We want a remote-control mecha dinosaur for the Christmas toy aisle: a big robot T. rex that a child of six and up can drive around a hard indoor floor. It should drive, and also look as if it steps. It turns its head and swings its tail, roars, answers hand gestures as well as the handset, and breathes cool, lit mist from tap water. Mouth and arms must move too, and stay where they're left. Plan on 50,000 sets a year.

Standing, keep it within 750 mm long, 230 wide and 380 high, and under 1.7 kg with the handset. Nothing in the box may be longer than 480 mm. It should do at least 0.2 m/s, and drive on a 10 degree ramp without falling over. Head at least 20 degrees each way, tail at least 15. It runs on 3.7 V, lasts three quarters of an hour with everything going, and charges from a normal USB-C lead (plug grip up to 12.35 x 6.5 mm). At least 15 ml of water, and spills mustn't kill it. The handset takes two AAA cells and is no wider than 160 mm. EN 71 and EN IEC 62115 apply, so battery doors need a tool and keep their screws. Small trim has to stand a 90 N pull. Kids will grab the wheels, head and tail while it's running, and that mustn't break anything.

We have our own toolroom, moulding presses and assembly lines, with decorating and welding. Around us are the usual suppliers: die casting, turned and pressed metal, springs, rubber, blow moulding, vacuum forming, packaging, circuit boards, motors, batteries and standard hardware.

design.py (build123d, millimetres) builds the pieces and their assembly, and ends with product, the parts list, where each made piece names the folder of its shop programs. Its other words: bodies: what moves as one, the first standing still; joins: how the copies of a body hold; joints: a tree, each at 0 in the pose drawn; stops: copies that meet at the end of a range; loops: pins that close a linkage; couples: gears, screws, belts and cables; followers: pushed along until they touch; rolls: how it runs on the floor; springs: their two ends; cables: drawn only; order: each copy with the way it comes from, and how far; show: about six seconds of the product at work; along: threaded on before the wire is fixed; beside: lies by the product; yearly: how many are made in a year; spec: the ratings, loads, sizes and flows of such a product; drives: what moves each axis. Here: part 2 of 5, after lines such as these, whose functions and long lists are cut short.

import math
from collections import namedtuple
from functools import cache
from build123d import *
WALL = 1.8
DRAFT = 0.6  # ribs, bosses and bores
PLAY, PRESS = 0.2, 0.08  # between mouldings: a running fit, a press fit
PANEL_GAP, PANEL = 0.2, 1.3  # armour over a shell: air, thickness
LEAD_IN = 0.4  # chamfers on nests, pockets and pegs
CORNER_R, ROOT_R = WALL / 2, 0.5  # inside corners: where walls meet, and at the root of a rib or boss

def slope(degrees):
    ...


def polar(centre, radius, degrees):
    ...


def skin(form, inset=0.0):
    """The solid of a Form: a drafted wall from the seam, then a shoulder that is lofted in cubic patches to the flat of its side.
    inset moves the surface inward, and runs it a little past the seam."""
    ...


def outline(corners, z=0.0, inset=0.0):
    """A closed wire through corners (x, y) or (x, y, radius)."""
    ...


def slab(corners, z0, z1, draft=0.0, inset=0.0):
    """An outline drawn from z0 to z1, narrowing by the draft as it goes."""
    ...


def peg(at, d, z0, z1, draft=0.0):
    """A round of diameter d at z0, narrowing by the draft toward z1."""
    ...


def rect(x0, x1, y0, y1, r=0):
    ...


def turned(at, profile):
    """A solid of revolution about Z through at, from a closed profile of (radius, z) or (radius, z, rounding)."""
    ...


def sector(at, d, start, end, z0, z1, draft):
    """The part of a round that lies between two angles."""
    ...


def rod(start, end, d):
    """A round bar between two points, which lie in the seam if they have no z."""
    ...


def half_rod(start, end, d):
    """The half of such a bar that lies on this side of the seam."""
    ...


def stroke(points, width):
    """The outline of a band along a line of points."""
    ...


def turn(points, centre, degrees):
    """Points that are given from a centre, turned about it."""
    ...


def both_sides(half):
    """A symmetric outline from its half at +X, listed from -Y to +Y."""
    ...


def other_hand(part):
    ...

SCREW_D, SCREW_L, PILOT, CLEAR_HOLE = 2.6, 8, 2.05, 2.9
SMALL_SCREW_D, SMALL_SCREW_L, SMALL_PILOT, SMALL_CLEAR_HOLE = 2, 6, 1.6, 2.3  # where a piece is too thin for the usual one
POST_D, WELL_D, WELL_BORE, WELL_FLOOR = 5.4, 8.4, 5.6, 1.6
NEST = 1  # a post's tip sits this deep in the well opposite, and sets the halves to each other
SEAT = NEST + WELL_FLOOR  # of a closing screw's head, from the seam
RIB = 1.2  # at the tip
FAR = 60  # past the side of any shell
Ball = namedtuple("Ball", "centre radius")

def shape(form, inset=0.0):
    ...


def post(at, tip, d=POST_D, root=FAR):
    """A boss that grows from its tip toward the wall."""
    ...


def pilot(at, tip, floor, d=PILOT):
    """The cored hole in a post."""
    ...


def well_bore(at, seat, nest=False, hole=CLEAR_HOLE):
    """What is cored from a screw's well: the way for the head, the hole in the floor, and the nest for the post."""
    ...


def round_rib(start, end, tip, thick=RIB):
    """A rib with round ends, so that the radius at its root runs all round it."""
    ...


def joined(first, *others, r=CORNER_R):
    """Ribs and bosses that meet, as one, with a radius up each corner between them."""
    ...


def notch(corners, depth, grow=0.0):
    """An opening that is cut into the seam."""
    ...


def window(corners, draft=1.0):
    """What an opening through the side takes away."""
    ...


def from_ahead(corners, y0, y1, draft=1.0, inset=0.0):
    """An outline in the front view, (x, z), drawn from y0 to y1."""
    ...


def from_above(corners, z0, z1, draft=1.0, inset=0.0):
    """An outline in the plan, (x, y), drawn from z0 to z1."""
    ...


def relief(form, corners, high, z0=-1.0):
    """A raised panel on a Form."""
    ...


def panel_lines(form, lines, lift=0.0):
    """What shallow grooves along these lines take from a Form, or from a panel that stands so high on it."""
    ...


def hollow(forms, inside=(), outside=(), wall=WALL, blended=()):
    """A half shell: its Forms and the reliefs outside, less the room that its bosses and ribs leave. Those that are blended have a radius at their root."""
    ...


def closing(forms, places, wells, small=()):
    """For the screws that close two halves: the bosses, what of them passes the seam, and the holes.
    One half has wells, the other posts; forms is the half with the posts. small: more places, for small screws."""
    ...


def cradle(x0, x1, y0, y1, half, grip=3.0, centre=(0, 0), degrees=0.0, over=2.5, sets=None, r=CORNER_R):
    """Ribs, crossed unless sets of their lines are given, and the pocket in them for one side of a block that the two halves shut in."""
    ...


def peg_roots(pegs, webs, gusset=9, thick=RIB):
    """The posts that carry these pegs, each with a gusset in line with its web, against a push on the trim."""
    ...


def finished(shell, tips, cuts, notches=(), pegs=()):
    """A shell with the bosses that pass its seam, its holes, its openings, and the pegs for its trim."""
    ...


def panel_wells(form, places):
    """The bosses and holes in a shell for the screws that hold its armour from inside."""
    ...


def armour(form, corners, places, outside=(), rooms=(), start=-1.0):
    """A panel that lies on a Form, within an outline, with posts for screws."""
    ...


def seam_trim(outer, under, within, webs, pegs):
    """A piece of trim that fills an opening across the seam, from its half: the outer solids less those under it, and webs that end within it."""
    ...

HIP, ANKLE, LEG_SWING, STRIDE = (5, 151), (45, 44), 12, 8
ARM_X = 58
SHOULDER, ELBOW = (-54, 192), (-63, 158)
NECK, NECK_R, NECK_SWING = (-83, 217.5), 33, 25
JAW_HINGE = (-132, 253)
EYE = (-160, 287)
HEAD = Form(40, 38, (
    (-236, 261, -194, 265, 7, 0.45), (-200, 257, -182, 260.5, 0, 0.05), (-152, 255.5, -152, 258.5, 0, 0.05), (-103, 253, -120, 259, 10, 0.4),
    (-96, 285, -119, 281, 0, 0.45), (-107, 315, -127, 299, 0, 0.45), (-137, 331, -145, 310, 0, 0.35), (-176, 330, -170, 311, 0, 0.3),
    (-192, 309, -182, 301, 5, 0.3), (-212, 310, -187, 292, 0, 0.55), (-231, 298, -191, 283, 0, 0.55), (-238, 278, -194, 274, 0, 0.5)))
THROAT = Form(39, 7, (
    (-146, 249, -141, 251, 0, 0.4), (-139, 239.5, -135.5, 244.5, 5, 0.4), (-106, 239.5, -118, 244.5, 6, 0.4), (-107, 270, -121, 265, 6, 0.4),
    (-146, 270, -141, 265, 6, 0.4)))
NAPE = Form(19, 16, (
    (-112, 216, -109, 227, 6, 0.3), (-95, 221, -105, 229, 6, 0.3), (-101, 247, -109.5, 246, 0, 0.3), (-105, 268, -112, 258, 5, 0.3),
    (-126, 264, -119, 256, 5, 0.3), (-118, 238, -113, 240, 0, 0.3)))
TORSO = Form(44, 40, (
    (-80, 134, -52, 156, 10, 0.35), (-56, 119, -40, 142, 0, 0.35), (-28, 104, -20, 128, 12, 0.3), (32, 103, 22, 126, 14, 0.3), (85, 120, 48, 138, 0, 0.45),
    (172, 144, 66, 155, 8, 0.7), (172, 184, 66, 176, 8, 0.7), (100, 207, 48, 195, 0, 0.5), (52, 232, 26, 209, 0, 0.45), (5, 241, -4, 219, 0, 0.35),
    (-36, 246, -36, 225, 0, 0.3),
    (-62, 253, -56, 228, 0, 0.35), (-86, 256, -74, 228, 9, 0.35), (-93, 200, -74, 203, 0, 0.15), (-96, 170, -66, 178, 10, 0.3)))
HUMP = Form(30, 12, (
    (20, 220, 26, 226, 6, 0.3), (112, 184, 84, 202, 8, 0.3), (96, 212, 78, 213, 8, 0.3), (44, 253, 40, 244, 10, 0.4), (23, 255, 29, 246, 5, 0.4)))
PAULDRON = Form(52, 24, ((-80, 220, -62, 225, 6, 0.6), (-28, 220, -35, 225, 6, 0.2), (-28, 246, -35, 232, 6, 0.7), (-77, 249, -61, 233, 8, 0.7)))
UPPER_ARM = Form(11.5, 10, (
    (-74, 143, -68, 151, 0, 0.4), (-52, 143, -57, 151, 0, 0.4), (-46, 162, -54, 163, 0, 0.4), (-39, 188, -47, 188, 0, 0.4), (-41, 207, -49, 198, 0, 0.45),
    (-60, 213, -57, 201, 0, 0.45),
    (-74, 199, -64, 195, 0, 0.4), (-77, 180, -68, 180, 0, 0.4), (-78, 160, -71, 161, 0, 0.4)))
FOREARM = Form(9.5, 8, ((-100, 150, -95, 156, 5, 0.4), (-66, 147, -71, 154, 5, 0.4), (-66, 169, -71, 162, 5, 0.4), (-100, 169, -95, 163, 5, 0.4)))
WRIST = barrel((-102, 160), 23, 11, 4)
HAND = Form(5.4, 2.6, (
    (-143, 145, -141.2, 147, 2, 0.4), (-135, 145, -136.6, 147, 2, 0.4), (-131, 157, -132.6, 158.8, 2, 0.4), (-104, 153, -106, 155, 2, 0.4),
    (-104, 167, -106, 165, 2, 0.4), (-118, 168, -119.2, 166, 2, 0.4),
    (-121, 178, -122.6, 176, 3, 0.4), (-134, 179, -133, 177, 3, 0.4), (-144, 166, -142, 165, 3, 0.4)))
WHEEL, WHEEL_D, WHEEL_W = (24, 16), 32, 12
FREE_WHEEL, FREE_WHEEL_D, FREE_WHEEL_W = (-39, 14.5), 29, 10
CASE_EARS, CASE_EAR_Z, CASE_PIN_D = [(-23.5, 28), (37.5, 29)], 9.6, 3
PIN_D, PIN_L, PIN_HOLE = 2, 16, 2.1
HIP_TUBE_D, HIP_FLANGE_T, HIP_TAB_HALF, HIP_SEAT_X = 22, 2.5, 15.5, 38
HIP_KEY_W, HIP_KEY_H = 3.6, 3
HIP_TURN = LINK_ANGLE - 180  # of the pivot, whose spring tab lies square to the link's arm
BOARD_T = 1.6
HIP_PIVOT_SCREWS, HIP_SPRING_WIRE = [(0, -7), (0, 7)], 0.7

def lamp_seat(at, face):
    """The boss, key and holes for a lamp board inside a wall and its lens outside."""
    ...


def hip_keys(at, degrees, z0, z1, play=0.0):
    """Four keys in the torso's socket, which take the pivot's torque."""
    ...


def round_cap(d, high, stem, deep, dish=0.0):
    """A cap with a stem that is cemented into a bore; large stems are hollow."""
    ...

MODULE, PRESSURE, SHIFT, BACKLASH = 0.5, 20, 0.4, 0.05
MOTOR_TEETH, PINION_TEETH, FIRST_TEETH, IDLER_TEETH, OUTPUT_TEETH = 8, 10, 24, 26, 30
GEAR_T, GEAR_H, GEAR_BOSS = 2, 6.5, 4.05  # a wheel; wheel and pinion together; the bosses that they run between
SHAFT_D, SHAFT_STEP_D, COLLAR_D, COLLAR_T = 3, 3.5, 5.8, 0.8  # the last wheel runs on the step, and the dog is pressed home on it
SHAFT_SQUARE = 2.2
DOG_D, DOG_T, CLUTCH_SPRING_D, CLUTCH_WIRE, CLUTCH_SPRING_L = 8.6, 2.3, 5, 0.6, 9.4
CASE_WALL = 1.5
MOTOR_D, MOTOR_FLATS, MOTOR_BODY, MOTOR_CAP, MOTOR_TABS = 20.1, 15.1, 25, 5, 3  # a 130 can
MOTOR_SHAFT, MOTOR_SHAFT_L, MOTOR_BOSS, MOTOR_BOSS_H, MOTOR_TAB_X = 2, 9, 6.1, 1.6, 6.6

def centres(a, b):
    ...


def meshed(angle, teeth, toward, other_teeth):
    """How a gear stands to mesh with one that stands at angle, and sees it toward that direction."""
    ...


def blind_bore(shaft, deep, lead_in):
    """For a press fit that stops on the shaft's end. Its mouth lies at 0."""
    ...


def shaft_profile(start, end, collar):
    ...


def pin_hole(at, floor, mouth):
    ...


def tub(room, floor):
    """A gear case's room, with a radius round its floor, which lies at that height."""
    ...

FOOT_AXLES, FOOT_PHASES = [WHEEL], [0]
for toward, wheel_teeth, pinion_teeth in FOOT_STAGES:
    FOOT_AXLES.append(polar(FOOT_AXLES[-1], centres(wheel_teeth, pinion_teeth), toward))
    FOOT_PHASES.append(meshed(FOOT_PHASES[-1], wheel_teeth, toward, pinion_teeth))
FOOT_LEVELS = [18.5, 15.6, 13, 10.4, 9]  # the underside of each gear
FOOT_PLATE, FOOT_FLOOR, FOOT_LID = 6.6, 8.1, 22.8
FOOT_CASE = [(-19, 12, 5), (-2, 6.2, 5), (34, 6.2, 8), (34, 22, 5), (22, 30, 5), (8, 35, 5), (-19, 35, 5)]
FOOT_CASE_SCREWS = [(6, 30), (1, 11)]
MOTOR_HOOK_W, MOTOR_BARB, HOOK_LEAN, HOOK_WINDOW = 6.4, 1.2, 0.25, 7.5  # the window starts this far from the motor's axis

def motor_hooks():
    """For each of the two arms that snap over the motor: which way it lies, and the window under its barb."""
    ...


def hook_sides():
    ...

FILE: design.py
def make_foot_gear_case():
    at, r, back = FOOT_AXLES[-1], MOTOR_D / 2 + 0.05, FOOT_PLATE - MOTOR_BODY - 0.1
    with BuildPart() as case:
        add(slab(FOOT_CASE, FOOT_PLATE, FOOT_LID, DRAFT))
        add(tub(slab(FOOT_CASE, FOOT_FLOOR, FOOT_LID + 1, -DRAFT, CASE_WALL + 0.1), FOOT_FLOOR), mode=Mode.SUBTRACT)
        for ear, root in zip(CASE_EARS, ((-18, 28), (30.5, 23.4))):
            add(slab(stroke([root, ear], 4.2), FOOT_PLATE, CASE_EAR_Z - 0.1))
            add(slab(stroke([root, ear], 9), FOOT_PLATE, FOOT_FLOOR))
            for end, way in ((CASE_EAR_Z, 1), (-CASE_EAR_Z, -1)):
                add([peg(ear, 4.4, FOOT_PLATE, end, DRAFT), peg(ear, CASE_PIN_D, end, end + way * 2.8)])
        for axle, level in zip(FOOT_AXLES[1:4], FOOT_LEVELS[1:4]):
            add(peg(axle, GEAR_BOSS + 0.15, FOOT_FLOOR, level - PLAY, DRAFT))
            add(pin_hole(axle, FOOT_FLOOR - 0.55, level), mode=Mode.SUBTRACT)
        for s in (1, -1):  # cheeks on the motor's flats
            x = at[0] + s * (MOTOR_FLATS / 2 + 0.75)
            add(slab(rect(x - 0.7, x + 0.7, at[1] - 6, at[1] + 6), FOOT_PLATE, FOOT_PLATE - 12, DRAFT))
        for s, opening in motor_hooks():
            arm = [(r + HOOK_LEAN, FOOT_PLATE + 0.5), (r + 1.75, FOOT_PLATE + 0.5), (r + 1.25, back - 2.6), (r + 0.2, back - 2.6), (r - MOTOR_BARB, back - 0.6),
                (r - MOTOR_BARB, back), (r, back)]
            blade = Plane((at[0], at[1], 0), (0, s, 0), (s, 0, 0)) * slab(arm, -4, 4)
            add(blade & hook_sides())
            add(slab(opening, FOOT_PLATE - 0.01, FOOT_FLOOR + 0.01), mode=Mode.SUBTRACT)
        add([peg(at, MOTOR_BOSS + 0.1, 6, 9), peg(WHEEL, SHAFT_D + 0.12, 6, 9), *(peg(p, CLEAR_HOLE, 6, 9) for p in FOOT_CASE_SCREWS)], mode=Mode.SUBTRACT)
    return case.part


def make_foot_gear_lid():
    top = FOOT_LID + WALL
    with BuildPart() as lid:
        add(slab(FOOT_CASE, FOOT_LID, top, inset=0.2))
        add(slab(FOOT_CASE, FOOT_LID, FOOT_LID - 0.8, inset=CASE_WALL + 0.05))  # spigot
        add(slab(FOOT_CASE, FOOT_LID, FOOT_LID - 1, inset=CASE_WALL + 1.05), mode=Mode.SUBTRACT)
        for axle, level in zip(FOOT_AXLES[1:4], FOOT_LEVELS[1:4]):
            add(peg(axle, GEAR_BOSS + 0.15, FOOT_LID, level + GEAR_H + PLAY, DRAFT))
            add(pin_hole(axle, top - 0.9, level), mode=Mode.SUBTRACT)
        for at in FOOT_CASE_SCREWS:
            add(post(at, FOOT_FLOOR, 5.1, FOOT_LID))
            add(pilot(at, FOOT_FLOOR, FOOT_LID - 1), mode=Mode.SUBTRACT)
        add(peg(WHEEL, SHAFT_D + 0.12, 20, 26), mode=Mode.SUBTRACT)
    return lid.part


AXLE_ENDS = (-3, FOOT_LID + WALL + 0.4)
AXLE_COLLAR = FOOT_LEVELS[0] - CLUTCH_SPRING_L - COLLAR_T
TYRE_T, TYRE_STRETCH = 2.5, 0.5  # a tyre is drawn with its bore as moulded, this much under the rim's radius
RIDGE_W, RIDGE_H = 2.4, 0.7  # round the rim, in a groove of the tyre


def make_wheel_axle():
    with BuildPart() as axle:
        add(turned((0, 0), shaft_profile(*AXLE_ENDS, AXLE_COLLAR)))
    return axle.part


def ridge(r):
    return [(r, -RIDGE_W / 2), (r + RIDGE_H, RIDGE_H - RIDGE_W / 2), (r + RIDGE_H, RIDGE_W / 2 - RIDGE_H), (r, RIDGE_W / 2)]


def wheel(d, width, hub, hub_end):
    """A rim for a tyre of this diameter, on a central web."""
    r, w, t = d / 2 - TYRE_T, width / 2, width / 2 * slope(DRAFT)
    under, over = ([(hub / 2, z, CORNER_R), (r - WALL, z, CORNER_R)] for z in (-WALL / 2, WALL / 2))
    return turned((0, 0), [(0, hub_end), (hub / 2 - t, hub_end), *under, (r - WALL + t, -w), (r - t, -w, 0.6), *ridge(r),
        (r - t, w, 0.6), (r - WALL + t, w), *over[::-1], (hub / 2 - t, w), (0, w)])


def tyre(d, width):
    r, w = d / 2, width / 2
    bore = r - TYRE_T - TYRE_STRETCH
    with BuildPart() as ring:
        add(turned((0, 0), [(bore, -w), (r, -w, 0.8), (r, w, 0.8), (bore, w), *ridge(bore)[::-1]]))
    return ring.part


def make_drive_wheel():
    with BuildPart() as part:
        add(wheel(WHEEL_D, WHEEL_W, 7, AXLE_ENDS[0] - 1.5))
        add(Pos(0, 0, WHEEL_W / 2) * other_hand(blind_bore(SHAFT_D, WHEEL_W / 2 - AXLE_ENDS[0], 0.3)), mode=Mode.SUBTRACT)
    return part.part


def make_tyre():
    return tyre(WHEEL_D, WHEEL_W)


def make_free_wheel():
    with BuildPart() as part:
        add(wheel(FREE_WHEEL_D, FREE_WHEEL_W, 9, -FREE_WHEEL_W / 2))
        add(peg((0, 0), POST_D + 0.5, -FREE_WHEEL_W, FREE_WHEEL_W), mode=Mode.SUBTRACT)
    return part.part


def make_front_tyre():
    """Its side grip keeps the body straight while the two drive wheels push against each other, so that a leg swings."""
    return tyre(FREE_WHEEL_D, FREE_WHEEL_W)


# The body's gearbox: X to the left, Y aft, Z up, from the crank's axis at the height of the motor's
CRANK_AT = (-5, 55, 184)
WORM_PITCH_D, WORM_L, WORM_START = 5, 10, 3  # the last from the motor's face
BODY_AXLES = [(0, 0), (0, -centres(OUTPUT_TEETH, PINION_TEETH)), (0, -centres(OUTPUT_TEETH, PINION_TEETH) - centres(IDLER_TEETH, PINION_TEETH))]
BODY_PHASES = [0, meshed(0, OUTPUT_TEETH, -90, PINION_TEETH)]
BODY_PHASES.append(meshed(BODY_PHASES[1], IDLER_TEETH, -90, PINION_TEETH))
BODY_LEVELS = [4.5, 1.6, -1]
BODY_RATIO = FIRST_TEETH * IDLER_TEETH * OUTPUT_TEETH / PINION_TEETH ** 2
WORM_X, BODY_MOTOR_Y = MODULE * (FIRST_TEETH / 2 - SHIFT) + WORM_PITCH_D / 2 + 0.05, BODY_AXLES[2][1] - 8.4
BODY_CASE, BODY_FLOOR, BODY_CEILING = (-11, 21, -58, 11), -7.65, 8.8
BODY_CASE_SCREWS = [(13.3, -7), (-6.3, -46)]
# The motor reverses, and the crank only swings. A rib on the lid stops it both ways, far from dead centre, so 21 N in a link slips the clutch
CRANK_R, CRANK_SWING, CRANK_HUB_D, CRANK_T, FLAT_LINK_T = 6, 50, 7, 3.6, 2.5
CRANK_SEAT, CRANK_SCREW_L = 5.8, 5.5  # a boss lifts the link over the centre switch's lever, and takes a shoulder screw
CRANK_PIN_D, CRANK_PIN_L = 4, FLAT_LINK_T + 2 * PLAY
CRANK_UP, CRANK_DOWN = BODY_CEILING + CASE_WALL + PLAY, BODY_FLOOR - CASE_WALL - PLAY
CRANK_COLLAR = BODY_LEVELS[0] - CLUTCH_SPRING_L - COLLAR_T
CRANK_SHAFT_ENDS = (CRANK_DOWN - CRANK_T + 0.1, CRANK_UP + CRANK_T - 0.1)
# A cam holds the centre switch shut while the head looks to one side, and lets go as it passes the middle.
# At the lever's tip the cam presses 2 mm past the switching point, and stays 2 mm short of the end
CENTRE_SWITCH_AT, CENTRE_SWITCH_HOLES, CENTRE_SWITCH_T = (17, 3.6), (-3.25, 3.25), 5.8
CENTRE_HINGE, CENTRE_LEVER_L, CENTRE_LEVER_T = (5.4, 5.7), 10.8, 1
CENTRE_FREE, CENTRE_TRIP, CENTRE_END = 32, 26, 0  # the lever's slopes
CENTRE_SWITCH_SCREWS = [(CENTRE_SWITCH_AT[0], CENTRE_SWITCH_AT[1] + y) for y in CENTRE_SWITCH_HOLES]
CENTRE_PIVOT = turn([CENTRE_HINGE], CENTRE_SWITCH_AT, 90)[0]
CAM_R, CAM_NOSE = 8.6, 1.5
CAM_TOUCH = turn([CENTRE_PIVOT], (0, 0), CENTRE_TRIP)[0][0] - CENTRE_LEVER_T / 2  # from the crank's axis to the lever as it switches
CAM_START = math.degrees(math.acos((CAM_TOUCH - CAM_NOSE) / (CAM_R - CAM_NOSE))) - CENTRE_TRIP
CRANK_BOSS_D, CRANK_STOP_H = POST_D + 1, 2.5
CRANK_STOP = [polar((0, 0), r, start + s * (CRANK_SWING + 2 * math.degrees(math.asin((d + CASE_WALL) / (4 * r)))))  # its round ends meet the boss and the cam's nose
    for s, r, start, d in ((1, CRANK_R, 180, CRANK_BOSS_D), (-1, CAM_R - CAM_NOSE, CAM_START, 2 * CAM_NOSE))]


def body_case_room(floor, grow=0.0):
    """The inside of a half, and the ways for the motor's leads."""
    way, end = math.copysign(1, floor), BODY_CASE[2]
    return [tub(slab(rect(*BODY_CASE, 4), -way, floor + way * grow, DRAFT, CASE_WALL - grow), floor + way * grow),
        *(rod((WORM_X + x, end - 1, 0), (WORM_X + x, end + 2, 0), 3 + grow) for x in (-MOTOR_TAB_X, MOTOR_TAB_X))]


def body_case_half(floor):
    """A tub from the motor's axis to that floor, with the saddles that hold the motor's two bosses."""
    way = math.copysign(1, floor)
    with BuildPart() as half:
        add(slab(rect(*BODY_CASE, 4), 0, floor + way * CASE_WALL, DRAFT))
        add(body_case_room(floor), mode=Mode.SUBTRACT)
        for y in (BODY_MOTOR_Y + 0.85, BODY_MOTOR_Y - MOTOR_BODY - 0.85):
            add(slab(rect(WORM_X - 5.4, WORM_X + 5.4, y - 0.75, y + 0.75), floor, 0, DRAFT))
        add(slab(rect(WORM_X - 0.7, WORM_X + 0.7, BODY_MOTOR_Y - 18, BODY_MOTOR_Y - 3), floor + way * 0.5, way * (MOTOR_FLATS / 2 + 0.05)))
        add(rod((WORM_X, BODY_MOTOR_Y + 2, 0), (WORM_X, BODY_MOTOR_Y - MOTOR_BODY - 2, 0), MOTOR_BOSS + 0.1), mode=Mode.SUBTRACT)
    return half.part


def make_body_gear_case():
    with BuildPart() as case:
        add(body_case_half(BODY_FLOOR))
        for axle, level in zip(BODY_AXLES[1:], BODY_LEVELS[1:]):
            add(peg(axle, GEAR_BOSS + 0.2, BODY_FLOOR, level - PLAY, DRAFT))
            add(pin_hole(axle, BODY_CEILING + 0.5 - PIN_L, level), mode=Mode.SUBTRACT)
        add(peg((0, 0), 6.2, BODY_FLOOR, CRANK_COLLAR - PLAY))
        add(peg((0, 0), SHAFT_D + 0.12, 0, -12), mode=Mode.SUBTRACT)
        add(slab(turn(rect(-4, -1, -2.2, 2.2), BODY_CASE_SCREWS[1], 0), BODY_FLOOR, 0, DRAFT))  # ties the post to the wall
        for at in BODY_CASE_SCREWS:
            add(post(at, NEST, root=BODY_FLOOR))
            add(peg(at, PILOT, NEST + 0.2, BODY_FLOOR, DRAFT), mode=Mode.SUBTRACT)
    return case.part


def make_body_gear_lid():
    with BuildPart() as lid:
        add(body_case_half(BODY_CEILING))
        with BuildSketch(Plane.XY.offset(BODY_CEILING + CASE_WALL)):
            SlotCenterPoint((Vector(CRANK_STOP[0]) + Vector(CRANK_STOP[1])) / 2, CRANK_STOP[0], CASE_WALL)
        extrude(amount=CRANK_STOP_H, taper=DRAFT)
        for axle, level in zip(BODY_AXLES[1:], BODY_LEVELS[1:]):
            add(peg(axle, GEAR_BOSS + 0.15, BODY_CEILING, level + GEAR_H + PLAY, DRAFT))
            add(pin_hole(axle, BODY_CEILING + 0.55, level), mode=Mode.SUBTRACT)
        add([post(at, 0, WELL_D, BODY_CEILING) for at in BODY_CASE_SCREWS])
        add([slab(rect(x - 2.1, BODY_CASE[1] - 1, y - 2.1, y + 2.1, 1), BODY_CEILING - 3.5, BODY_CEILING, -DRAFT) for x, y in CENTRE_SWITCH_SCREWS])
        add([peg(at, SMALL_PILOT, 0, 12) for at in CENTRE_SWITCH_SCREWS], mode=Mode.SUBTRACT)
        add([peg((0, 0), SHAFT_D + 0.12, 0, 12), *(well_bore(at, SEAT, nest=True) for at in BODY_CASE_SCREWS)], mode=Mode.SUBTRACT)
    return lid.part


def make_worm():
    """One start, right-handed."""
    lead, r = math.pi * MODULE, WORM_PITCH_D / 2
    gap = lambda radius: lead / 4 + 0.02 + (radius - r) * slope(PRESSURE)
    root, out = r - 1.25 * MODULE, r + MODULE + 0.1
    groove = Solid.sweep(Face(Wire.make_polygon([(root, 0, -gap(root)), (out, 0, -gap(out)), (out, 0, gap(out)), (root, 0, gap(root))])),
        Wire([Edge.make_helix(lead, lead, r)]), is_frenet=True)
    with BuildPart() as worm:
        add(peg((0, 0), 2 * (r + 0.9 * MODULE), 0, WORM_L))
        for k in range(-1, int(WORM_L / lead) + 1):
            add(groove.translate((0, 0, k * lead)), mode=Mode.SUBTRACT)
        add(blind_bore(MOTOR_SHAFT, MOTOR_SHAFT_L - WORM_START, 0.2), mode=Mode.SUBTRACT)
    return worm.part


def square(side):
    return rect(-side / 2, side / 2, -side / 2, side / 2)


def make_crank_shaft():
    """Its square ends set the two cranks to each other, and their shoulders stop them."""
    with BuildPart() as shaft:
        add(turned((0, 0), shaft_profile(*CRANK_SHAFT_ENDS, CRANK_COLLAR)))
        for shoulder, end in zip((CRANK_DOWN, CRANK_UP), CRANK_SHAFT_ENDS):
            add(peg((0, 0), SHAFT_D + 1, shoulder, end) - slab(square(SHAFT_SQUARE), shoulder, end), mode=Mode.SUBTRACT)
    return shaft.part


def make_crank():
    """An arm with a boss for a link's screw, and the cam that works the centre switch."""
    pin, nose, hole = (-CRANK_R, 0), polar((0, 0), CAM_R - CAM_NOSE, CAM_START), square(SHAFT_SQUARE - PRESS)
    with BuildPart() as crank:
        add([peg((0, 0), CRANK_HUB_D, 0, CRANK_T, DRAFT), sector((0, 0), 2 * CAM_R, CAM_START, 180, 0, CRANK_T, DRAFT)])
        add([peg(nose, 2 * CAM_NOSE - 0.02, 0, CRANK_T, DRAFT), slab(stroke([(0, 0), nose], 2 * CAM_NOSE - 0.1), 0, CRANK_T, DRAFT)])
        add(peg(pin, CRANK_BOSS_D, 0, CRANK_SEAT, DRAFT))
        add([slab(hole, -1, CRANK_SEAT), slab(hole, 0.5, -0.1, -30), peg(pin, PILOT, CRANK_SEAT + 0.1, -1, DRAFT)], mode=Mode.SUBTRACT)
    return crank.part


TAIL_ROOT, TAIL_SWING, LEVER_PIN, LEVER_LUG = 122, 20, 3.6, 3
CRANK_PIN = (CRANK_AT[0] - CRANK_R, CRANK_AT[1])
NECK_LEVER, TAIL_LEVER = -11, -14
LINK_WIDE, LINK_RIB, LINK_RIB_CLEAR = 7, (2, 4.5), 6  # the rib is this thick and high, and starts this far from each eye
NECK_LINK_Z, TAIL_LINK_Z = CRANK_AT[2] + CRANK_UP + CRANK_SEAT + PLAY, CRANK_AT[2] + CRANK_DOWN - CRANK_SEAT - PLAY - FLAT_LINK_T


def toward_crank(at):
    return math.degrees(math.atan2(CRANK_PIN[1] - at[1], CRANK_PIN[0] - at[0]))


def link(at, face):
    """From the crank's pin to a lever's; the rib on its upper (1) or lower (-1) face keeps it from buckling under 45 N.
    The keyway passes the pin's lug only while the link lies square to its working line."""
    ends, root = [polar(at, LINK_RIB_CLEAR, toward_crank(at)), polar(CRANK_PIN, -LINK_RIB_CLEAR, toward_crank(at))], FLAT_LINK_T * (face > 0)
    with BuildPart() as bar:
        add(slab(stroke([CRANK_PIN, at], LINK_WIDE), 0, FLAT_LINK_T))
        add(slab(stroke(ends, LINK_RIB[0]), root, root + face * LINK_RIB[1], 1))
        for eye, pin in ((CRANK_PIN, CRANK_PIN_D), (at, LEVER_PIN)):
            add(peg(eye, pin + 4.2, 0, FLAT_LINK_T))
            add(peg(eye, pin + 0.15, -1, FLAT_LINK_T + 1), mode=Mode.SUBTRACT)
        add(slab(turn(rect(0, LEVER_LUG + PLAY, -RIB / 2 - PLAY, RIB / 2 + PLAY), at, toward_crank(at)), -1, FLAT_LINK_T + 1), mode=Mode.SUBTRACT)
    return bar.part


def make_neck_link():
    return link((NECK_LEVER, NECK[0]), 1)


def make_tail_link():
    return link((TAIL_LEVER, TAIL_ROOT), -1)


SPINDLE_T, SPINDLE_KEY, JOURNAL_L = 3, 4.5, 3.4
NECK_JOURNAL_D, TAIL_JOURNAL_D = 3.8, 5


def spindle(low, high, shoulder, journal, lever, link_z):
    """A blade whose ends key into a shell between its halves, with a journal at each end and a lever for a link. Y is up."""
    k, seat, over = SPINDLE_KEY, link_z - PLAY, link_z + FLAT_LINK_T + 2 * PLAY
    with BuildPart() as blade:
        add(slab(both_sides([(k - LEAD_IN, low), (k, low + LEAD_IN), (k, low + shoulder), (k + 2.5, low + shoulder + 0.7), (k + 2.5, low + shoulder + 3), (k, low + shoulder + 5),
            (k, high - shoulder - 5), (k + 2.5, high - shoulder - 3), (k + 2.5, high - shoulder - 0.7), (k, high - shoulder), (k, high - LEAD_IN),
            (k - LEAD_IN, high)]), -SPINDLE_T / 2, SPINDLE_T / 2))
        add(slab([(0, seat - 8), (0, seat), (lever - 3, seat), (lever - 3, seat - 3)], -SPINDLE_T / 2, SPINDLE_T / 2))
        add([rod((0, low - JOURNAL_L), (0, low), journal), rod((0, high), (0, high + JOURNAL_L), journal),
            rod((lever, seat - 1), (lever, over + 2.2), LEVER_PIN)])
        add(slab(rect(lever - LEVER_LUG, lever, over, over + 1.8), -RIB / 2, RIB / 2))  # keeps the link on
    return blade.part


def spindle_keys(y, low, high):
    """The notches for a spindle's ends."""
    return [(rect(y - SPINDLE_T / 2 - 0.25, y + SPINDLE_T / 2 + 0.25, z - 5, z + 5), SPINDLE_KEY + 0.1) for z in (low, high)]


NECK_SPINDLE, TAIL_SPINDLE = (NECK[1] - NECK_R - 0.6, NECK[1] + NECK_R + 0.6), (137, 193)


def make_neck_spindle():
    return spindle(*NECK_SPINDLE, 2.9, NECK_JOURNAL_D, NECK_LEVER, NECK_LINK_Z)


def make_tail_spindle():
    return spindle(*TAIL_SPINDLE, 3.1, TAIL_JOURNAL_D, TAIL_LEVER, TAIL_LINK_Z)


ARM_FORMS = (UPPER_ARM, FOREARM, WRIST, HAND)
ARM_SCREWS, HAND_SCREWS = [(-58, 173), (-61, 200)], [(-128, 164)]
ARM_FACE, ELBOW_CAP_D, SHOULDER_CAP_D, ARM_CAP_STEM = 13, 18, 11, 5
ARM_SLEEVE = [(-84, 186.5), (-70, 186.5), (-64, 182), (-50, 182), (-46, 185), (-34, 185), (-34, 218), (-84, 218)]
FOREARM_BAND = rect(-88, -78.5, 140, 175)
FINGER_LINE = [(-147, 163.5), (-138, 163.5), (-133, 170), (-124, 171.5)]
ARM_RAISE, ARM_PEG_D, ARM_STOP_D, ARM_STOP_ANGLES = 90, 6.5, 17.2, (10, 80)
ARM_RING, ARM_RING_GAP, ARM_BEARING_X = 1.5, 1.1, 40
ARM_PEG_END = ARM_X - ARM_BEARING_X + ARM_RING_GAP


@cache
def arm(inner):
    bosses, tips, holes = closing(ARM_FORMS, ARM_SCREWS, inner, HAND_SCREWS)
    trim = [relief(UPPER_ARM, ARM_SLEEVE, 0.5), relief(FOREARM, FOREARM_BAND, 0.6)]
    if inner:
        side = UPPER_ARM.width
        trim += [peg(SHOULDER, ARM_PEG_D, ARM_PEG_END, side - 1, -DRAFT), sector(SHOULDER, ARM_STOP_D, *ARM_STOP_ANGLES, side - 2, side + 4.5, DRAFT)]
        holes += [peg(SHOULDER, PILOT, ARM_PEG_END + 0.2, side - 0.5, DRAFT)]
    else:
        trim += [peg(at, d + 5, 7, ARM_FACE, 12) for at, d in ((ELBOW, ELBOW_CAP_D), (SHOULDER, SHOULDER_CAP_D))]
        holes += [peg(at, ARM_CAP_STEM, 5, FAR) for at in (ELBOW, SHOULDER)]
    return finished(hollow(ARM_FORMS, bosses, trim), tips, [*holes, *panel_lines(HAND, [FINGER_LINE])])


def make_left_arm_outer():
    return arm(False)


def make_left_arm_inner():
    return other_hand(arm(True))


def make_right_arm_outer():
    return other_hand(arm(False))


def make_right_arm_inner():
    return arm(True)


def slotted_cap(d):
    with BuildPart() as cap:
        add(round_cap(d, 1.4, ARM_CAP_STEM, 2.8))
        add(slab(rect(-d, d, -d / 18, d / 18), 0.9, 2), mode=Mode.SUBTRACT)
    return cap.part


def make_elbow_cap():
    return slotted_cap(ELBOW_CAP_D)


def make_shoulder_cap():
    return slotted_cap(SHOULDER_CAP_D)


def make_friction_ring():
    with BuildPart() as ring:
        Torus((ARM_PEG_D + ARM_RING) / 2, ARM_RING / 2)
    return ring.part


def make_shoulder_washer():
    with BuildPart() as washer:  # ISO 7093 M3.5
        add(turned((0, 0), rect(1.85, 5.5, 0, 0.8)))
    return washer.part


TORSO_FORMS = (TORSO, HUMP)
TORSO_END = 130
TAIL_GUARD_X, TAIL_GUARD_Z = 27.8, (146, 183)  # a lip keeps fingers out beside the tail
TAIL_STOP_X, TAIL_STOP_Y, TAIL_STOP_Z = 15, 107.2, (152, 164)  # the tail's front edge meets this stop
HUMP_SCREW = (92, 201)  # its boss stands in the crease at the hump's end
TORSO_SCREWS = [(-51, 239), (19, 229), HUMP_SCREW, (97, 133), (57, 122), (-42, 124), (-67, 138.5)]
CHEST_SCREWS = [(-62, 210.5), (-39, 233)]
COLLAR_WAY, COLLAR_R, NECK_ROOM = 173.5, 36.5, Ball(NECK, NECK_R + 0.4)
BEARING_PLAY, SHELF_T = 0.15, 2.6
BAY, BAY_HALF, BAY_DOOR_Z, BAY_FLANGE = (-30, 44), 19.2, 102.8, (115.4, 117.2)
BAY_FLANGE_HALF, BAY_FLANGE_ENDS, MAIN_BOARD_Z = 23.5, (BAY[0] - 1, BAY[1] + 1), 124
BAY_RIBS = [[[(BAY_FLANGE_ENDS[0] - 2.5, sum(BAY_FLANGE) / 2), (BAY_FLANGE_ENDS[1] + 2.5, sum(BAY_FLANGE) / 2)],
    *([(y, BAY_FLANGE[0] - 2.5), (y, BAY_FLANGE[1] + 2.5)] for y in (BAY[0] + 18.5, BAY[1] - 18.5))]]
SWITCH_Y, SWITCH_Z, SWITCH_SIZE, SWITCH_TRAVEL, KNOB_D, KNOB_GRIP = -55, 134, (12.7, 6.9, 8), 4, 7.5, 2.4
SPEAKER_AT, SPEAKER_X, SPEAKER_D, SPEAKER_RIM_T = (-4, 216), 25, 36, 1.2
SPEAKER_SCREWS = [polar(SPEAKER_AT, SPEAKER_D / 2 + 1.7, a) for a in (0, 180)]
CHEST_PEG, CHEST_WEB = (-74, 157), ((-98, 157), (-69.5, 157), 10)
BACK_PEGS = [(34, 241), (64, 222)]
BACK_WEBS = [((y, z + 22), (y, z - 4.5), 10) for y, z in BACK_PEGS]
BELLY_LINES = [[(-72, 128), (-62, 132), (-50, 118)], [(-49, 127), (-41, 134), (-19, 120), (-29, 116), (-47.5, 126)]]
FLANK_LINES = [[(40, 218), (50, 205), (70, 196), (108, 178), (108, 120)]]
HUMP_PANEL, HUMP_PANEL_HALF = rect(18, 24, 234, 251), 19  # on the hump's front; raised instead of sunk, so that it draws
TORSO_NOTCHES = [
    (rect(BAY[0] - 1.1, BAY[1] + 1.1, 95, BAY_FLANGE[0] - 2.6), BAY_HALF + 0.25), (rect(SWITCH_Y - 4.3, SWITCH_Y + 4.3, 112, 125), (KNOB_D + SWITCH_TRAVEL) / 2 + 0.4)]
CHEST_PLATE = both_sides([(0, 140.7), (15, 141.5, 2), (21.5, 150, 2), (21, 167, 2), (17, 172, 2), (0, 172.9)])
BACK_COVER, SPIKE_X, SPIKE_Y, SPIKE_TOP = both_sides([(0, 26), (22, 27.2, 4), (21, 75, 5), (0, 76.1)]), 16.5, 32, 258.5


def chest_opening(gap=0.0):
    return from_ahead(CHEST_PLATE, -77, -104, inset=-gap)


def back_opening(gap=0.0):
    return from_above(BACK_COVER, 221, 270, 0.6, -gap) - skin(HUMP, WALL + 0.3)


def collar_line(start, end):
    return polar(NECK, start, COLLAR_WAY), polar(NECK, end, COLLAR_WAY)


def collar():
    """The ring round the neck."""
    section = turn([(2, 30), (12.8, 30), (12.2, COLLAR_R - 0.4, 2.2), (2, COLLAR_R)], NECK, COLLAR_WAY)
    return Solid.revolve(Face(outline(section)), 180, Axis(NECK, polar((0, 0), 1, COLLAR_WAY)))


def spindle_bores(y, low, high, journal, beyond, grow=0.0):
    """Half bearings for a spindle's journals, and room for its ends."""
    d, clear = journal + 2 * (BEARING_PLAY + grow), PLAY + grow
    return [half_rod((y, low - JOURNAL_L - 0.5), (y, high + JOURNAL_L + beyond), d),
        half_rod((y, low - clear), (y, high + clear), 2 * (SPINDLE_KEY + grow) + 1.4)]


def spindle_ways(grow=0.0):
    return [*spindle_bores(NECK[0], *NECK_SPINDLE, NECK_JOURNAL_D, 4, grow), *spindle_bores(TAIL_ROOT, *TAIL_SPINDLE, TAIL_JOURNAL_D, 0.3, grow)]


def arm_stop_slot():
    return sector(SHOULDER, ARM_STOP_D + 2 * PLAY, ARM_STOP_ANGLES[0] - ARM_RAISE, ARM_STOP_ANGLES[1], ARM_BEARING_X + 1.5, ARM_BEARING_X + 8, -DRAFT)

@cache
def torso(right):
    blended, tips, holes = closing(TORSO_FORMS, TORSO_SCREWS, right)
    bosses = [blended.pop(TORSO_SCREWS.index(HUMP_SCREW))]
    wells, bores = panel_wells(TORSO, CHEST_SCREWS)
    case_y, case_z = [CRANK_AT[1] + y for y in BODY_CASE[2:]], (CRANK_AT[2] + BODY_FLOOR - CASE_WALL, CRANK_AT[2] + BODY_CEILING + CASE_WALL)
    for ribs, pocket in (cradle(*case_y, *case_z, (BODY_CASE[1] - BODY_CASE[0]) / 2, 2),
        cradle(*BAY_FLANGE_ENDS, *BAY_FLANGE, BAY_FLANGE_HALF, sets=BAY_RIBS, r=1.5)):
        blended, holes = blended + ribs, holes + pocket
    switch, end = rect(SWITCH_Y - SWITCH_SIZE[1] / 2, SWITCH_Y + SWITCH_SIZE[1] / 2, SWITCH_Z - SWITCH_SIZE[2], SWITCH_Z), SWITCH_SIZE[0] / 2
    blended += [slab([(*corner, 0.2) for corner in switch], end - 1, FAR, -DRAFT, -1.15)]
    holes += [slab(switch, 0, end + 0.1, inset=-0.1), slab([(*corner, 1.8) for corner in switch], 0, FAR, DRAFT, 0.6) & skin(TORSO, WALL + 0.1)]
    under, over = TAIL_SPINDLE[0] - PLAY, TAIL_SPINDLE[1] + PLAY
    shelves = [rect(-99, NECK[0] + 5, NECK_SPINDLE[0] - PLAY - SHELF_T, NECK_SPINDLE[0] - PLAY, 0.5),
        *(rect(TAIL_ROOT - 5, TAIL_ROOT + 5, z, z + SHELF_T, 1.1) for z in (under - SHELF_T, over))]
    journal = rect(NECK[0] - 9, NECK[0] + 6, NECK_SPINDLE[1] + PLAY, NECK_SPINDLE[1] + 8)  # solid up to the roof, round the neck's upper journal
    bosses += [slab(journal, -0.6, FAR, -DRAFT)]
    blended += [*wells, *(slab(shelf, -0.6, FAR, -DRAFT) for shelf in shelves), post(HIP, HIP_SEAT_X - WALL, HIP_TUBE_D + 3.8),
        post(SHOULDER, ARM_BEARING_X, 21)]
    stays = [round_rib((TAIL_STOP_Y - 20, z + way), (TAIL_STOP_Y, z + way), TAIL_STOP_X + 0.5) for z, way in zip(TAIL_STOP_Z, (2, -2))]
    blended += [round_rib(*((TORSO_END - 1.6, z) for z in TAIL_GUARD_Z), TAIL_GUARD_X),
        joined(round_rib(*((TAIL_STOP_Y, z) for z in TAIL_STOP_Z), TAIL_STOP_X), *stays)]
    holes += [*bores, *spindle_ways(), shape(NECK_ROOM, 0.001), window(rect(TORSO_END, 180, 120, 210))]
    holes += [peg(HIP, HIP_TUBE_D - 0.35, HIP_SEAT_X, FAR, -DRAFT) - hip_keys(HIP, HIP_TURN, HIP_SEAT_X - 0.5, HIP_SEAT_X + HIP_KEY_H),
        slab(turn(rect(-5.5, 5.5, -2.6, 2.6, 1), HIP, HIP_TURN), 30, FAR), *(peg(at, CLEAR_HOLE, 30, FAR) for at in turn(HIP_PIVOT_SCREWS, HIP, HIP_TURN))]
    holes += [peg(SHOULDER, ARM_PEG_D + 0.2, ARM_BEARING_X - 0.1, FAR, -DRAFT), arm_stop_slot(), chest_opening(PLAY), back_opening(PLAY),
        *panel_lines(TORSO, BELLY_LINES + FLANK_LINES)]
    pegs = [] if right else [CHEST_PEG, *BACK_PEGS]  # all is laid into the left half, and the right one closes it
    blended += peg_roots(pegs, [CHEST_WEB, *BACK_WEBS])
    if right:
        ring = post(SPEAKER_AT, SPEAKER_X - SPEAKER_RIM_T, SPEAKER_D + 2.6) - peg(SPEAKER_AT, SPEAKER_D - 2.2, 20, FAR, DRAFT)
        blended += [joined(ring, *(post(at, SPEAKER_X - SPEAKER_RIM_T) for at in SPEAKER_SCREWS))]
        holes += [peg(SPEAKER_AT, SPEAKER_D + 0.2, 20, SPEAKER_X), *(pilot(at, SPEAKER_X - SPEAKER_RIM_T, SPEAKER_X + 6) for at in SPEAKER_SCREWS)]
        holes += [slab(turn(rect(y - 1.1, y + 1.1, -z, z, 1), SPEAKER_AT, 0), 26, FAR, -DRAFT) for y, z in ((-10, 7), (-5, 10), (0, 11), (5, 10), (10, 7))]
    trim = [collar(), peg(SHOULDER, 21, TORSO.width - 1, ARM_X - UPPER_ARM.width - 0.6, 5), skin(HUMP, -0.5) & notch(HUMP_PANEL, HUMP_PANEL_HALF)]
    return finished(hollow(TORSO_FORMS, bosses, trim, blended=blended), tips, holes, TORSO_NOTCHES, pegs)


def make_torso_left():
    return torso(False)


def make_torso_right():
    return other_hand(torso(True))


# Armour on chest and back
CHEST_ARMOUR = [(-104, 134), (-77, 135.5), (-76, 143), (-81, 160, 8), (-82, 172), (-80, 180), (-73, 187), (-62, 202), (-51, 215.5), (-30, 217), (-26, 226),
    (-26, 266), (-104, 266)]
CHEST_VENT, CHEST_CREST = [(-76, 217.5, 2), (-59, 215.5, 3), (-74, 196, 3), (-81, 205, 3)], rect(-41, -29, 238, 262)
CHEST_VENT_FRAME = [(-78.6, 218.6), (-83.6, 205), (-74.6, 191.6)]
ARMOUR_T = PANEL_GAP + PANEL


@cache
def chest_armour(right):
    trim = [skin(PAULDRON), relief(TORSO, CHEST_VENT, ARMOUR_T + 0.8), skin(TORSO, -ARMOUR_T - 3) & slab(CHEST_CREST, -1, 20, 5)]
    holes = [half_rod(*collar_line(1.5, 30), 2 * COLLAR_R + 0.5), chest_opening(PLAY), *panel_lines(TORSO, [CHEST_VENT_FRAME], ARMOUR_T),
        *([peg(TORSO_SCREWS[0], WELL_BORE + 0.8, 5, FAR, -DRAFT)] if right else [])]
    return finished(armour(TORSO, CHEST_ARMOUR, CHEST_SCREWS, trim, [skin(PAULDRON, 1.5)]), [], holes)


def make_chest_armour_left():
    return chest_armour(False)


def make_chest_armour_right():
    return other_hand(chest_armour(True))


def make_chest_plate():
    over = skin(TORSO, -ARMOUR_T - 2.2)
    return seam_trim([over & chest_opening()], [skin(TORSO, -ARMOUR_T + 0.5)], over, [CHEST_WEB], [CHEST_PEG])


def make_back_cover():
    over = skin(HUMP, -1)
    spike = Solid.make_loft([Plane.ZX * outline(rect(SPIKE_X - w, SPIKE_X + w, SPIKE_Y - l, SPIKE_Y + 2 * l), z)
        for w, l, z in ((3.6, 3.2, 251), (0.6, 0.6, SPIKE_TOP))], ruled=True)
    return seam_trim([over & back_opening(), spike], [skin(HUMP, 1.2)], skin(HUMP, 0.3), BACK_WEBS, BACK_PEGS)


# Battery bay, cell, power switch and speaker
CELL_SIZE, CELL_Y, DOOR_T = (34, 52, 10), 6.8, 1.6
# Each door's screws run in nuts, and a washer on the thread keeps them in the door. Heights are from the face under the screw's head
DOOR_SCREW_D, DOOR_SCREW_L, DOOR_SCREW_HEAD, NUT_FLATS, NUT_T, NUT_AT = 2.5, 8, 2.1, 5, 2, 5.8
NUT_RIB_D, NUT_RIB_FLATS = 0.8, 4.6  # a crush rib on each flat of the seat grips an ISO 4032 nut of any size in its tolerance
KEEPER_D, KEEPER_T, KEEPER_AT = 5, 0.5, 3.9
BAY_SCREWS, BAY_SCREW_Z = [(0, BAY[0] + 5.8), (4, BAY[1] - 5.8)], BAY_DOOR_Z + DOOR_SCREW_HEAD + 0.1
MAIN_BOARD_SIZE = (54, 80)
MAIN_BOARD_Y = sum(BAY) / 2
MAIN_BOARD_HOLES = [(x, y) for x in (-16.5, 16.5) for y in (-24, 24)]
CELL_PLUG, SWITCH_PLUG, LEG_PLUG, BODY_PLUG, SPEAKER_PLUG, HEAD_PLUG = (0, 16), (20.5, 35), (23, 10), (23, -7), (-23, -7), (0, -35)  # on the main board
CHARGE_PLUG, CHARGE_LAMP = (-11, 31.4), (12.5, 31.4)  # under it
CHARGE_WELL = turn(rect(-6.4, 6.4, -3.6, 3.6, 2), (CHARGE_PLUG[0], MAIN_BOARD_Y + CHARGE_PLUG[1]), 0)  # for a USB-C plug, whose grip is 12.35 x 6.5 at most
CHARGE_LAMP_AT, CHARGE_LAMP_HOLE = (CHARGE_LAMP[0], MAIN_BOARD_Y + CHARGE_LAMP[1]), 2
# In the roof: for the cell's leads, and for fingers on both sides of its plug when a worn cell is changed
BAY_WINDOW = [(-13, 28, 2), (-13, -12, 2), (5.4, -12), (5.4, -27.5, 1), (13, -27.5, 1), (13, 28, 2)]
BAY_POSTS = [(x, MAIN_BOARD_Y + y) for x, y in MAIN_BOARD_HOLES]


def hexagon(at, flats):
    return [polar(at, flats / math.sqrt(3), a) for a in range(0, 360, 60)]


def nut_seat(at, face, top):
    """What is cored from the boss behind a door's screw: room for the washer, the hole, and a ribbed seat that the nut is pressed into from the top."""
    nut, r = face + NUT_AT, NUT_RIB_D / 2
    crush = [(0, nut - 0.1), (r, nut - 0.1), (r, nut + NUT_T - LEAD_IN), (r / 4, nut + NUT_T), (0, nut + NUT_T)]
    ribs = [turned(polar(at, NUT_RIB_FLATS / 2 + r, a), crush) for a in range(30, 360, 60)]
    return [peg(at, KEEPER_D + 0.6, face + DOOR_T - 0.1, face + KEEPER_AT + KEEPER_T + 0.1, DRAFT), peg(at, CLEAR_HOLE, face, nut),
        slab(hexagon(at, NUT_FLATS + 0.1), nut, nut + NUT_T + 0.1) - ribs, peg(at, 6, nut + NUT_T, top + 0.1, -DRAFT)]


def make_battery_bay():
    floor, (low, high) = BAY_DOOR_Z + DOOR_T, BAY_FLANGE
    well_x, well_y, _ = CHARGE_WELL[1]
    with BuildPart() as room:
        add(slab(rect(1.6 - BAY_HALF, BAY_HALF - 1.6, BAY[0] + 1.6, BAY[1] - 1.6, 1.5), floor - 0.1, low, DRAFT))
        corner = [(-BAY_HALF, well_y), (well_x, well_y, 2), (well_x, BAY[1]), (-BAY_HALF, BAY[1])]  # the charging well fills it
        add(slab(corner, low, floor - 0.1, DRAFT, -1.5), mode=Mode.SUBTRACT)
        fillet([edge for edge in room.edges(Select.NEW) if edge.bounding_box().size.Z > 1], CORNER_R)
        for at, end in zip(BAY_SCREWS, BAY):  # each boss runs into the end wall
            r, way = WELL_D / 2, math.copysign(1, end - at[1])
            boss = rect(at[0] - r, at[0] + r, *sorted((at[1] - way * r, end + way * 4)), r)
            add(slab(boss, BAY_SCREW_Z + DOOR_T, low, -DRAFT), mode=Mode.SUBTRACT)
            fillet([edge for edge in room.edges(Select.NEW) if edge.bounding_box().size.Z > 1], CORNER_R)
        fillet(room.edges().group_by(Axis.Z)[-1], CORNER_R - 0.1)
    with BuildPart() as bay:
        add(slab(rect(-BAY_FLANGE_HALF, BAY_FLANGE_HALF, *BAY_FLANGE_ENDS, 3), low, high))
        add(slab(rect(-BAY_HALF, BAY_HALF, *BAY, 3), low, floor, DRAFT))
        fillet(bay.faces().filter_by(Plane.XY).sort_by(Axis.Z)[1].inner_wires()[0].edges(), CORNER_R - 0.1)
        add([post(at, MAIN_BOARD_Z, root=high) for at in BAY_POSTS])
        fillet(bay.edges().filter_by(GeomType.CIRCLE).filter_by_position(Axis.Z, high, high).filter_by(lambda edge: edge.is_closed), ROOT_R)
        add(room.part, mode=Mode.SUBTRACT)
        add([hole for at in BAY_SCREWS for hole in nut_seat(at, BAY_SCREW_Z, high)], mode=Mode.SUBTRACT)
        add([peg(at, PILOT, MAIN_BOARD_Z + 0.2, high - 0.3, DRAFT) for at in BAY_POSTS], mode=Mode.SUBTRACT)
        add([slab(BAY_WINDOW, low - 0.01, high + 1), slab(CHARGE_WELL, high + 0.1, floor - 0.1, -DRAFT), peg(CHARGE_LAMP_AT, CHARGE_LAMP_HOLE, low - 1, high + 1)],
            mode=Mode.SUBTRACT)
    return bay.part


def make_battery_door():
    top, cell_end = BAY_DOOR_Z + DOOR_T, CELL_Y - CELL_SIZE[1] / 2 - 0.5
    with BuildPart() as door:
        add(slab(rect(-BAY_HALF, BAY_HALF, *BAY, 3), BAY_DOOR_Z, top, inset=0.1))
        add([slab(rect(x - 2.5, x + 2.5, cell_end - 1.2, cell_end, 0.5), top, top + 5, DRAFT) for x in (-14.5, 14.5)])  # the front end of the cell's place
        for at in BAY_SCREWS:  # a cup sinks the head
            add(peg(at, 7.9, top, BAY_SCREW_Z + DOOR_T, DRAFT))
            add([peg(at, 5.5, BAY_DOOR_Z - 0.1, BAY_SCREW_Z, DRAFT), peg(at, CLEAR_HOLE, BAY_DOOR_Z, FAR + top)], mode=Mode.SUBTRACT)
        add([slab(CHARGE_WELL, 100, top + 1, inset=-0.15), peg(CHARGE_LAMP_AT, CHARGE_LAMP_HOLE, 100, top + 1)], mode=Mode.SUBTRACT)
    return door.part


def make_cell():
    wide, long, thick = CELL_SIZE
    with BuildPart() as cell:
        with Locations((0, -2.25, thick / 2)):
            Box(wide, long - 4.5, thick)
        fillet(cell.edges().filter_by(Axis.Y), 1.8)
        with Locations((0, long / 2 - 2.25, thick / 2)):
            Box(wide - 1.5, 4.5, 3.6)  # its protection board
    return cell.part


def make_switch():
    long, wide, high = SWITCH_SIZE
    with BuildPart() as body:
        add(slab(rect(-long / 2, long / 2, -wide / 2, wide / 2), 0, high))
        add(slab(rect(-2.02 - SWITCH_TRAVEL / 2, 2.02 + SWITCH_TRAVEL / 2, -1.6, 1.6), high - 1, high + 1), mode=Mode.SUBTRACT)
        add([slab(rect(x - 0.6, x + 0.6, 1, 1.4), -3.2, 0) for x in (-4.7, 0, 4.7)])
    return body.part


def make_switch_lever():
    with BuildPart() as lever:
        add(slab(rect(-2, 2, -1.5, 1.5), SWITCH_SIZE[2] - 0.95, SWITCH_SIZE[2] + 4))
    return lever.part


def make_switch_knob():
    """Z runs down from the lever's tip."""
    with BuildPart() as knob:
        add(turned((0, 0), [(0, -KNOB_GRIP), (KNOB_D / 2, -KNOB_GRIP), (KNOB_D / 2 - 0.15, 9.5, 1.2), (2.1, 9.5), (2, 1.5), (0, 1.5)]))
        add(slab(rect(-0.8, 0.8, -6.8, -3), -KNOB_GRIP, 2.6, DRAFT))  # reaches behind the wall, so that the knob can't be pulled off
        add(slab(rect(-2, 2, -1.5, 1.5), -3, 0, inset=PRESS / 2), mode=Mode.SUBTRACT)
    return knob.part


def make_speaker():
    """It sounds toward +Z."""
    r = SPEAKER_D / 2
    with BuildPart() as speaker:
        add(turned((0, 0), [(0, -5.5), (8, -5.5, 0.5), (8, -3.5), (14.9, -3.5), (15.3, -SPEAKER_RIM_T), (r, -SPEAKER_RIM_T), (r, 0), (r - 2.4, 0),
            (r - 2.4, -0.5), (12.3, -0.5), (5.8, -2.2), (3, -1.1, 6), (0, -0.8)]))
        add(slab(rect(-3, 3, -14.2, -8.3), -4.1, -3.5))  # terminals
    return speaker.part


# The switch that finds the middle of the head's swing lies on the gearbox's lid
def make_centre_switch():
    """The lever lies at +Y."""
    with BuildPart() as case:
        add([slab(rect(-6.4, 6.4, -1.8, 5, 0.4), 0, CENTRE_SWITCH_T), peg(CENTRE_HINGE, 2, 0, CENTRE_SWITCH_T)])
        add([*(peg((x, 0), SMALL_SCREW_D + 0.1, -1, 7) for x in CENTRE_SWITCH_HOLES),
            peg(CENTRE_HINGE, 2.2, CENTRE_SWITCH_T / 2 - 1.7, CENTRE_SWITCH_T / 2 + 1.7)], mode=Mode.SUBTRACT)
        add([slab(rect(x - 0.25, x + 0.25, -5, -1.8), 2.3, 3.5) for x in (-2.54, 2.54)])
    return case.part


def make_centre_lever():
    low, high, half = CENTRE_SWITCH_T / 2 - 1.6, CENTRE_SWITCH_T / 2 + 1.6, CENTRE_LEVER_T / 2
    with BuildPart() as lever:
        add([peg((0, 0), 2, low, high), slab(rect(-CENTRE_LEVER_L, 0, -half, half, 0.4), low, high)])
    return lever.part


NECK_BALL = Ball(NECK, NECK_R)
HEAD_FORMS = (HEAD, THROAT, NAPE, NECK_BALL)
HEAD_SCREWS = [(-225, 271), (-202, 301), (-109, 283), (-97, 238)]
CROWN_SCREWS = [(-174, 315), (-121, 299)]
EYE_D, PUPIL_D, PUPIL_SEAT = 35, 16, 4.4
BALL_BACK, THROAT_WINDOW = NECK[0] + 11, [(-122, 186), (-103, 186), (-103, 219), (-122, 218.5)]
WINDOW_LINES = [[(1, 204), (21, 204)], [(10, 194), (12.5, 222)]]
SNOUT_LINES = [
    [(-240, 292), (-229, 291), (-227.4, 288), (-227.8, 282), (-226, 277), (-219, 275.5), (-209.3, 275)],
    [(-186, 299), (-195.5, 289), (-206, 286), (-209, 274), (-210, 265.3), (-191, 266), (-170, 267.5)],
    [(-242, 265.5), (-226, 264), (-210, 265)], [(-131, 288), (-124, 285), (-112, 286), (-92, 292)], [(-127.5, 286.5), (-133, 277), (-143, 269)]]
NOSTRILS = [[(y - 0.4, 287.5), (y + 0.4, 281.5)] for y in (-221.6, -219.6, -217.6)]
CROWN_PEGS, PALATE_PEGS, WINDOW_PEG = [(-183, 311), (-151, 320)], [(-211, 268.5), (-184, 267)], (-98, 197.5)
CROWN_WEBS, WINDOW_WEB = [((y, 334), (y, z - 4.5), 9) for y, z in CROWN_PEGS], ((-114, WINDOW_PEG[1]), (-94.6, WINDOW_PEG[1]), 6.8)
PALATE_WEBS = [((y, z - 13), (y, z + 4.5), 10) for y, z in PALATE_PEGS]
MIST_AT, MIST_TILT = (-131, 254), 10  # the atomiser's disc, and how far it looks down
TANK, TANK_HALF, TANK_WALL, FILLER_AT = (3, 15, -11.5, 54), 18, 1.5, 9
TANK_TOP = TANK[3] + TANK_WALL
# Two tees hold the tank. The cables pass between them, and they stay clear of the nozzle's screws and the crown's
TANK_RIBS = [[[(TANK[0] - 2.5, up), (TANK[1] + 2.5, up)], [(aft, up), (aft, end)]] for aft, up, end in ((6, -4.5, TANK[2] - 2.5), (9, 35, TANK_TOP + 2.5))]
NOZZLE_D, NOZZLE_L, FILLER_D, FILLER_BORE, FILLER_STEP_D = 12, 17, 10.6, 8.2, 13
# The filler opens in the floor of a funnel in the crown, which holds 3 ml of overflow in sight. A foam ring seals the floor to the tank's lid
FOAM_D, FOAM_T, FOAM_SQUEEZE, FUNNEL_D, FUNNEL_WALL, FUNNEL_DRAFT = 21, 4, 1.2, 20, 1.5, 5
FUNNEL_LOW = TANK_TOP + FOAM_T - FOAM_SQUEEZE
FILLER_TOP = FUNNEL_LOW + FUNNEL_WALL
MIST_BOARD, MIST_BOARD_HALF, MIST_BOARD_Z = (-176, -140), 17, 264
MIST_RIBS = [[[(y, MIST_BOARD_Z + BOARD_T / 2) for y in (MIST_BOARD[0] - 2.5, MIST_BOARD[1] + 2.5)],
    *([(y, MIST_BOARD_Z - 6.5), (y, MIST_BOARD_Z + BOARD_T + 6.5)] for y in (MIST_BOARD[0] + 9, MIST_BOARD[1] - 9))]]
GESTURE_AT, GESTURE_TILT, GESTURE_BOARD_L, GESTURE_BOARD_HALF = (-94, 219.5), 25, 20, 12  # the middle of the board's face; it looks down, under the chin
LUG_X, LUG_T, JAW_RING_D, JAW_RING, JAW_RING_GAP = 40.45, 2.3, 7, 2, 1.6  # the jaw's lug, and the O-ring that the ear squeezes against it
JAW_PIVOT_D, JAW_PIVOT_END, EAR_PEG, EAR_PEG_D = 7.5, LUG_X + LUG_T + JAW_RING_GAP, (-123, 273), 3
HEAD_NOTCHES = [*spindle_keys(NECK[0], *NECK_SPINDLE), (rect(-128, -124, 237, 243), 1.2)]  # the last drains drips from the nozzle
CROWN_HALF = 17
CROWN_INSERT = both_sides([(0, -189.9), (CROWN_HALF, -189, 3), (CROWN_HALF, -116, 3), (0, -115.1)])
PALATE = both_sides([(0, -230.5), (9, -229.8, 12), (20, -223.5, 20), (28, -208, 30), (32.5, -188, 40), (33.3, -163, 5), (0, -161.2)])


def crown_opening(gap=0.0):
    return from_above(CROWN_INSERT, 307, 340, 0.5, -gap)


def palate_opening(gap=0.0):
    return from_above(PALATE, 263, 245, 1, -gap)


def in_mist(points):
    """Places that are given from the atomiser's disc, aft and up along the tank."""
    return turn(points, MIST_AT, MIST_TILT)


def head_ports(grow=0.0):
    ends = slab(in_mist(rect(-20, -9, -NOZZLE_D, NOZZLE_D)), -1, NOZZLE_D, 4)
    over = notch(in_mist(rect(-20, -9, 0, NOZZLE_D / 2 + 2)), NOZZLE_D / 2 - 1.5, grow)  # the wall ends square above the nozzle
    return [half_rod(*in_mist([(-21, 0), (-8, 0)]), NOZZLE_D + 2 * (PLAY + grow)) & ends, over, crown_opening(PLAY + grow) - skin(HEAD, WALL + 0.3),
        palate_opening(PLAY + grow)]


@cache
def head(right):
    blended, tips, holes = closing(HEAD_FORMS, HEAD_SCREWS, right)
    (brow_well, back_well), bores = panel_wells(HEAD, CROWN_SCREWS)
    seat, openings = lamp_seat(EYE, HEAD.width)
    for ribs, pocket in (cradle(*TANK[:3], TANK_TOP, TANK_HALF, centre=MIST_AT, degrees=MIST_TILT, sets=TANK_RIBS),
        cradle(*MIST_BOARD, MIST_BOARD_Z, MIST_BOARD_Z + BOARD_T, MIST_BOARD_HALF, 1.5, sets=MIST_RIBS),
        cradle(-GESTURE_BOARD_L / 2, GESTURE_BOARD_L / 2, -BOARD_T, 0, GESTURE_BOARD_HALF, 1.5, GESTURE_AT, 90 + GESTURE_TILT)):
        blended, holes = blended + ribs, holes + pocket
    pegs = [*CROWN_PEGS, *PALATE_PEGS, WINDOW_PEG] if right else []
    blended += [back_well, *peg_roots(pegs[:-1], [*CROWN_WEBS, *PALATE_WEBS]), *peg_roots([WINDOW_PEG], [WINDOW_WEB], 6)]
    face, r = HEAD.width, EYE_D / 2
    trim = [turned(EYE, [(r + 0.3, face - 3), (r + 4.6, face - 3), (r + 3.6, face + 1.2, 1), (r + 0.4, face + 1.2)]),
        peg(JAW_HINGE, JAW_PIVOT_D, face - 2, JAW_PIVOT_END, DRAFT), peg(JAW_HINGE, 12, face - 2, LUG_X - 0.05)]
    holes += [*bores, *openings, *head_ports(), peg(JAW_HINGE, PILOT, JAW_PIVOT_END + 0.2, face - 4, DRAFT), peg(EAR_PEG, EAR_PEG_D + 0.2, face - 3, FAR),
        window(rect(BALL_BACK, -40, 180, 255)), window(THROAT_WINDOW)]
    shell = hollow(HEAD_FORMS, [brow_well, *seat], trim, blended=blended)
    return finished(shell, tips, [*holes, *panel_lines(HEAD, SNOUT_LINES + NOSTRILS)], HEAD_NOTCHES, pegs)


def make_head_left():
    return head(False)


def make_head_right():
    return other_hand(head(True))


CROWN_PANEL = [(-194, 314), (-187, 300), (-179, 306, 8), (-165, 310, 20), (-148, 307.5, 20), (-135, 297.5, 20), (-128, 289.5), (-118, 288), (-92, 295),
    (-100, 340), (-194, 340)]
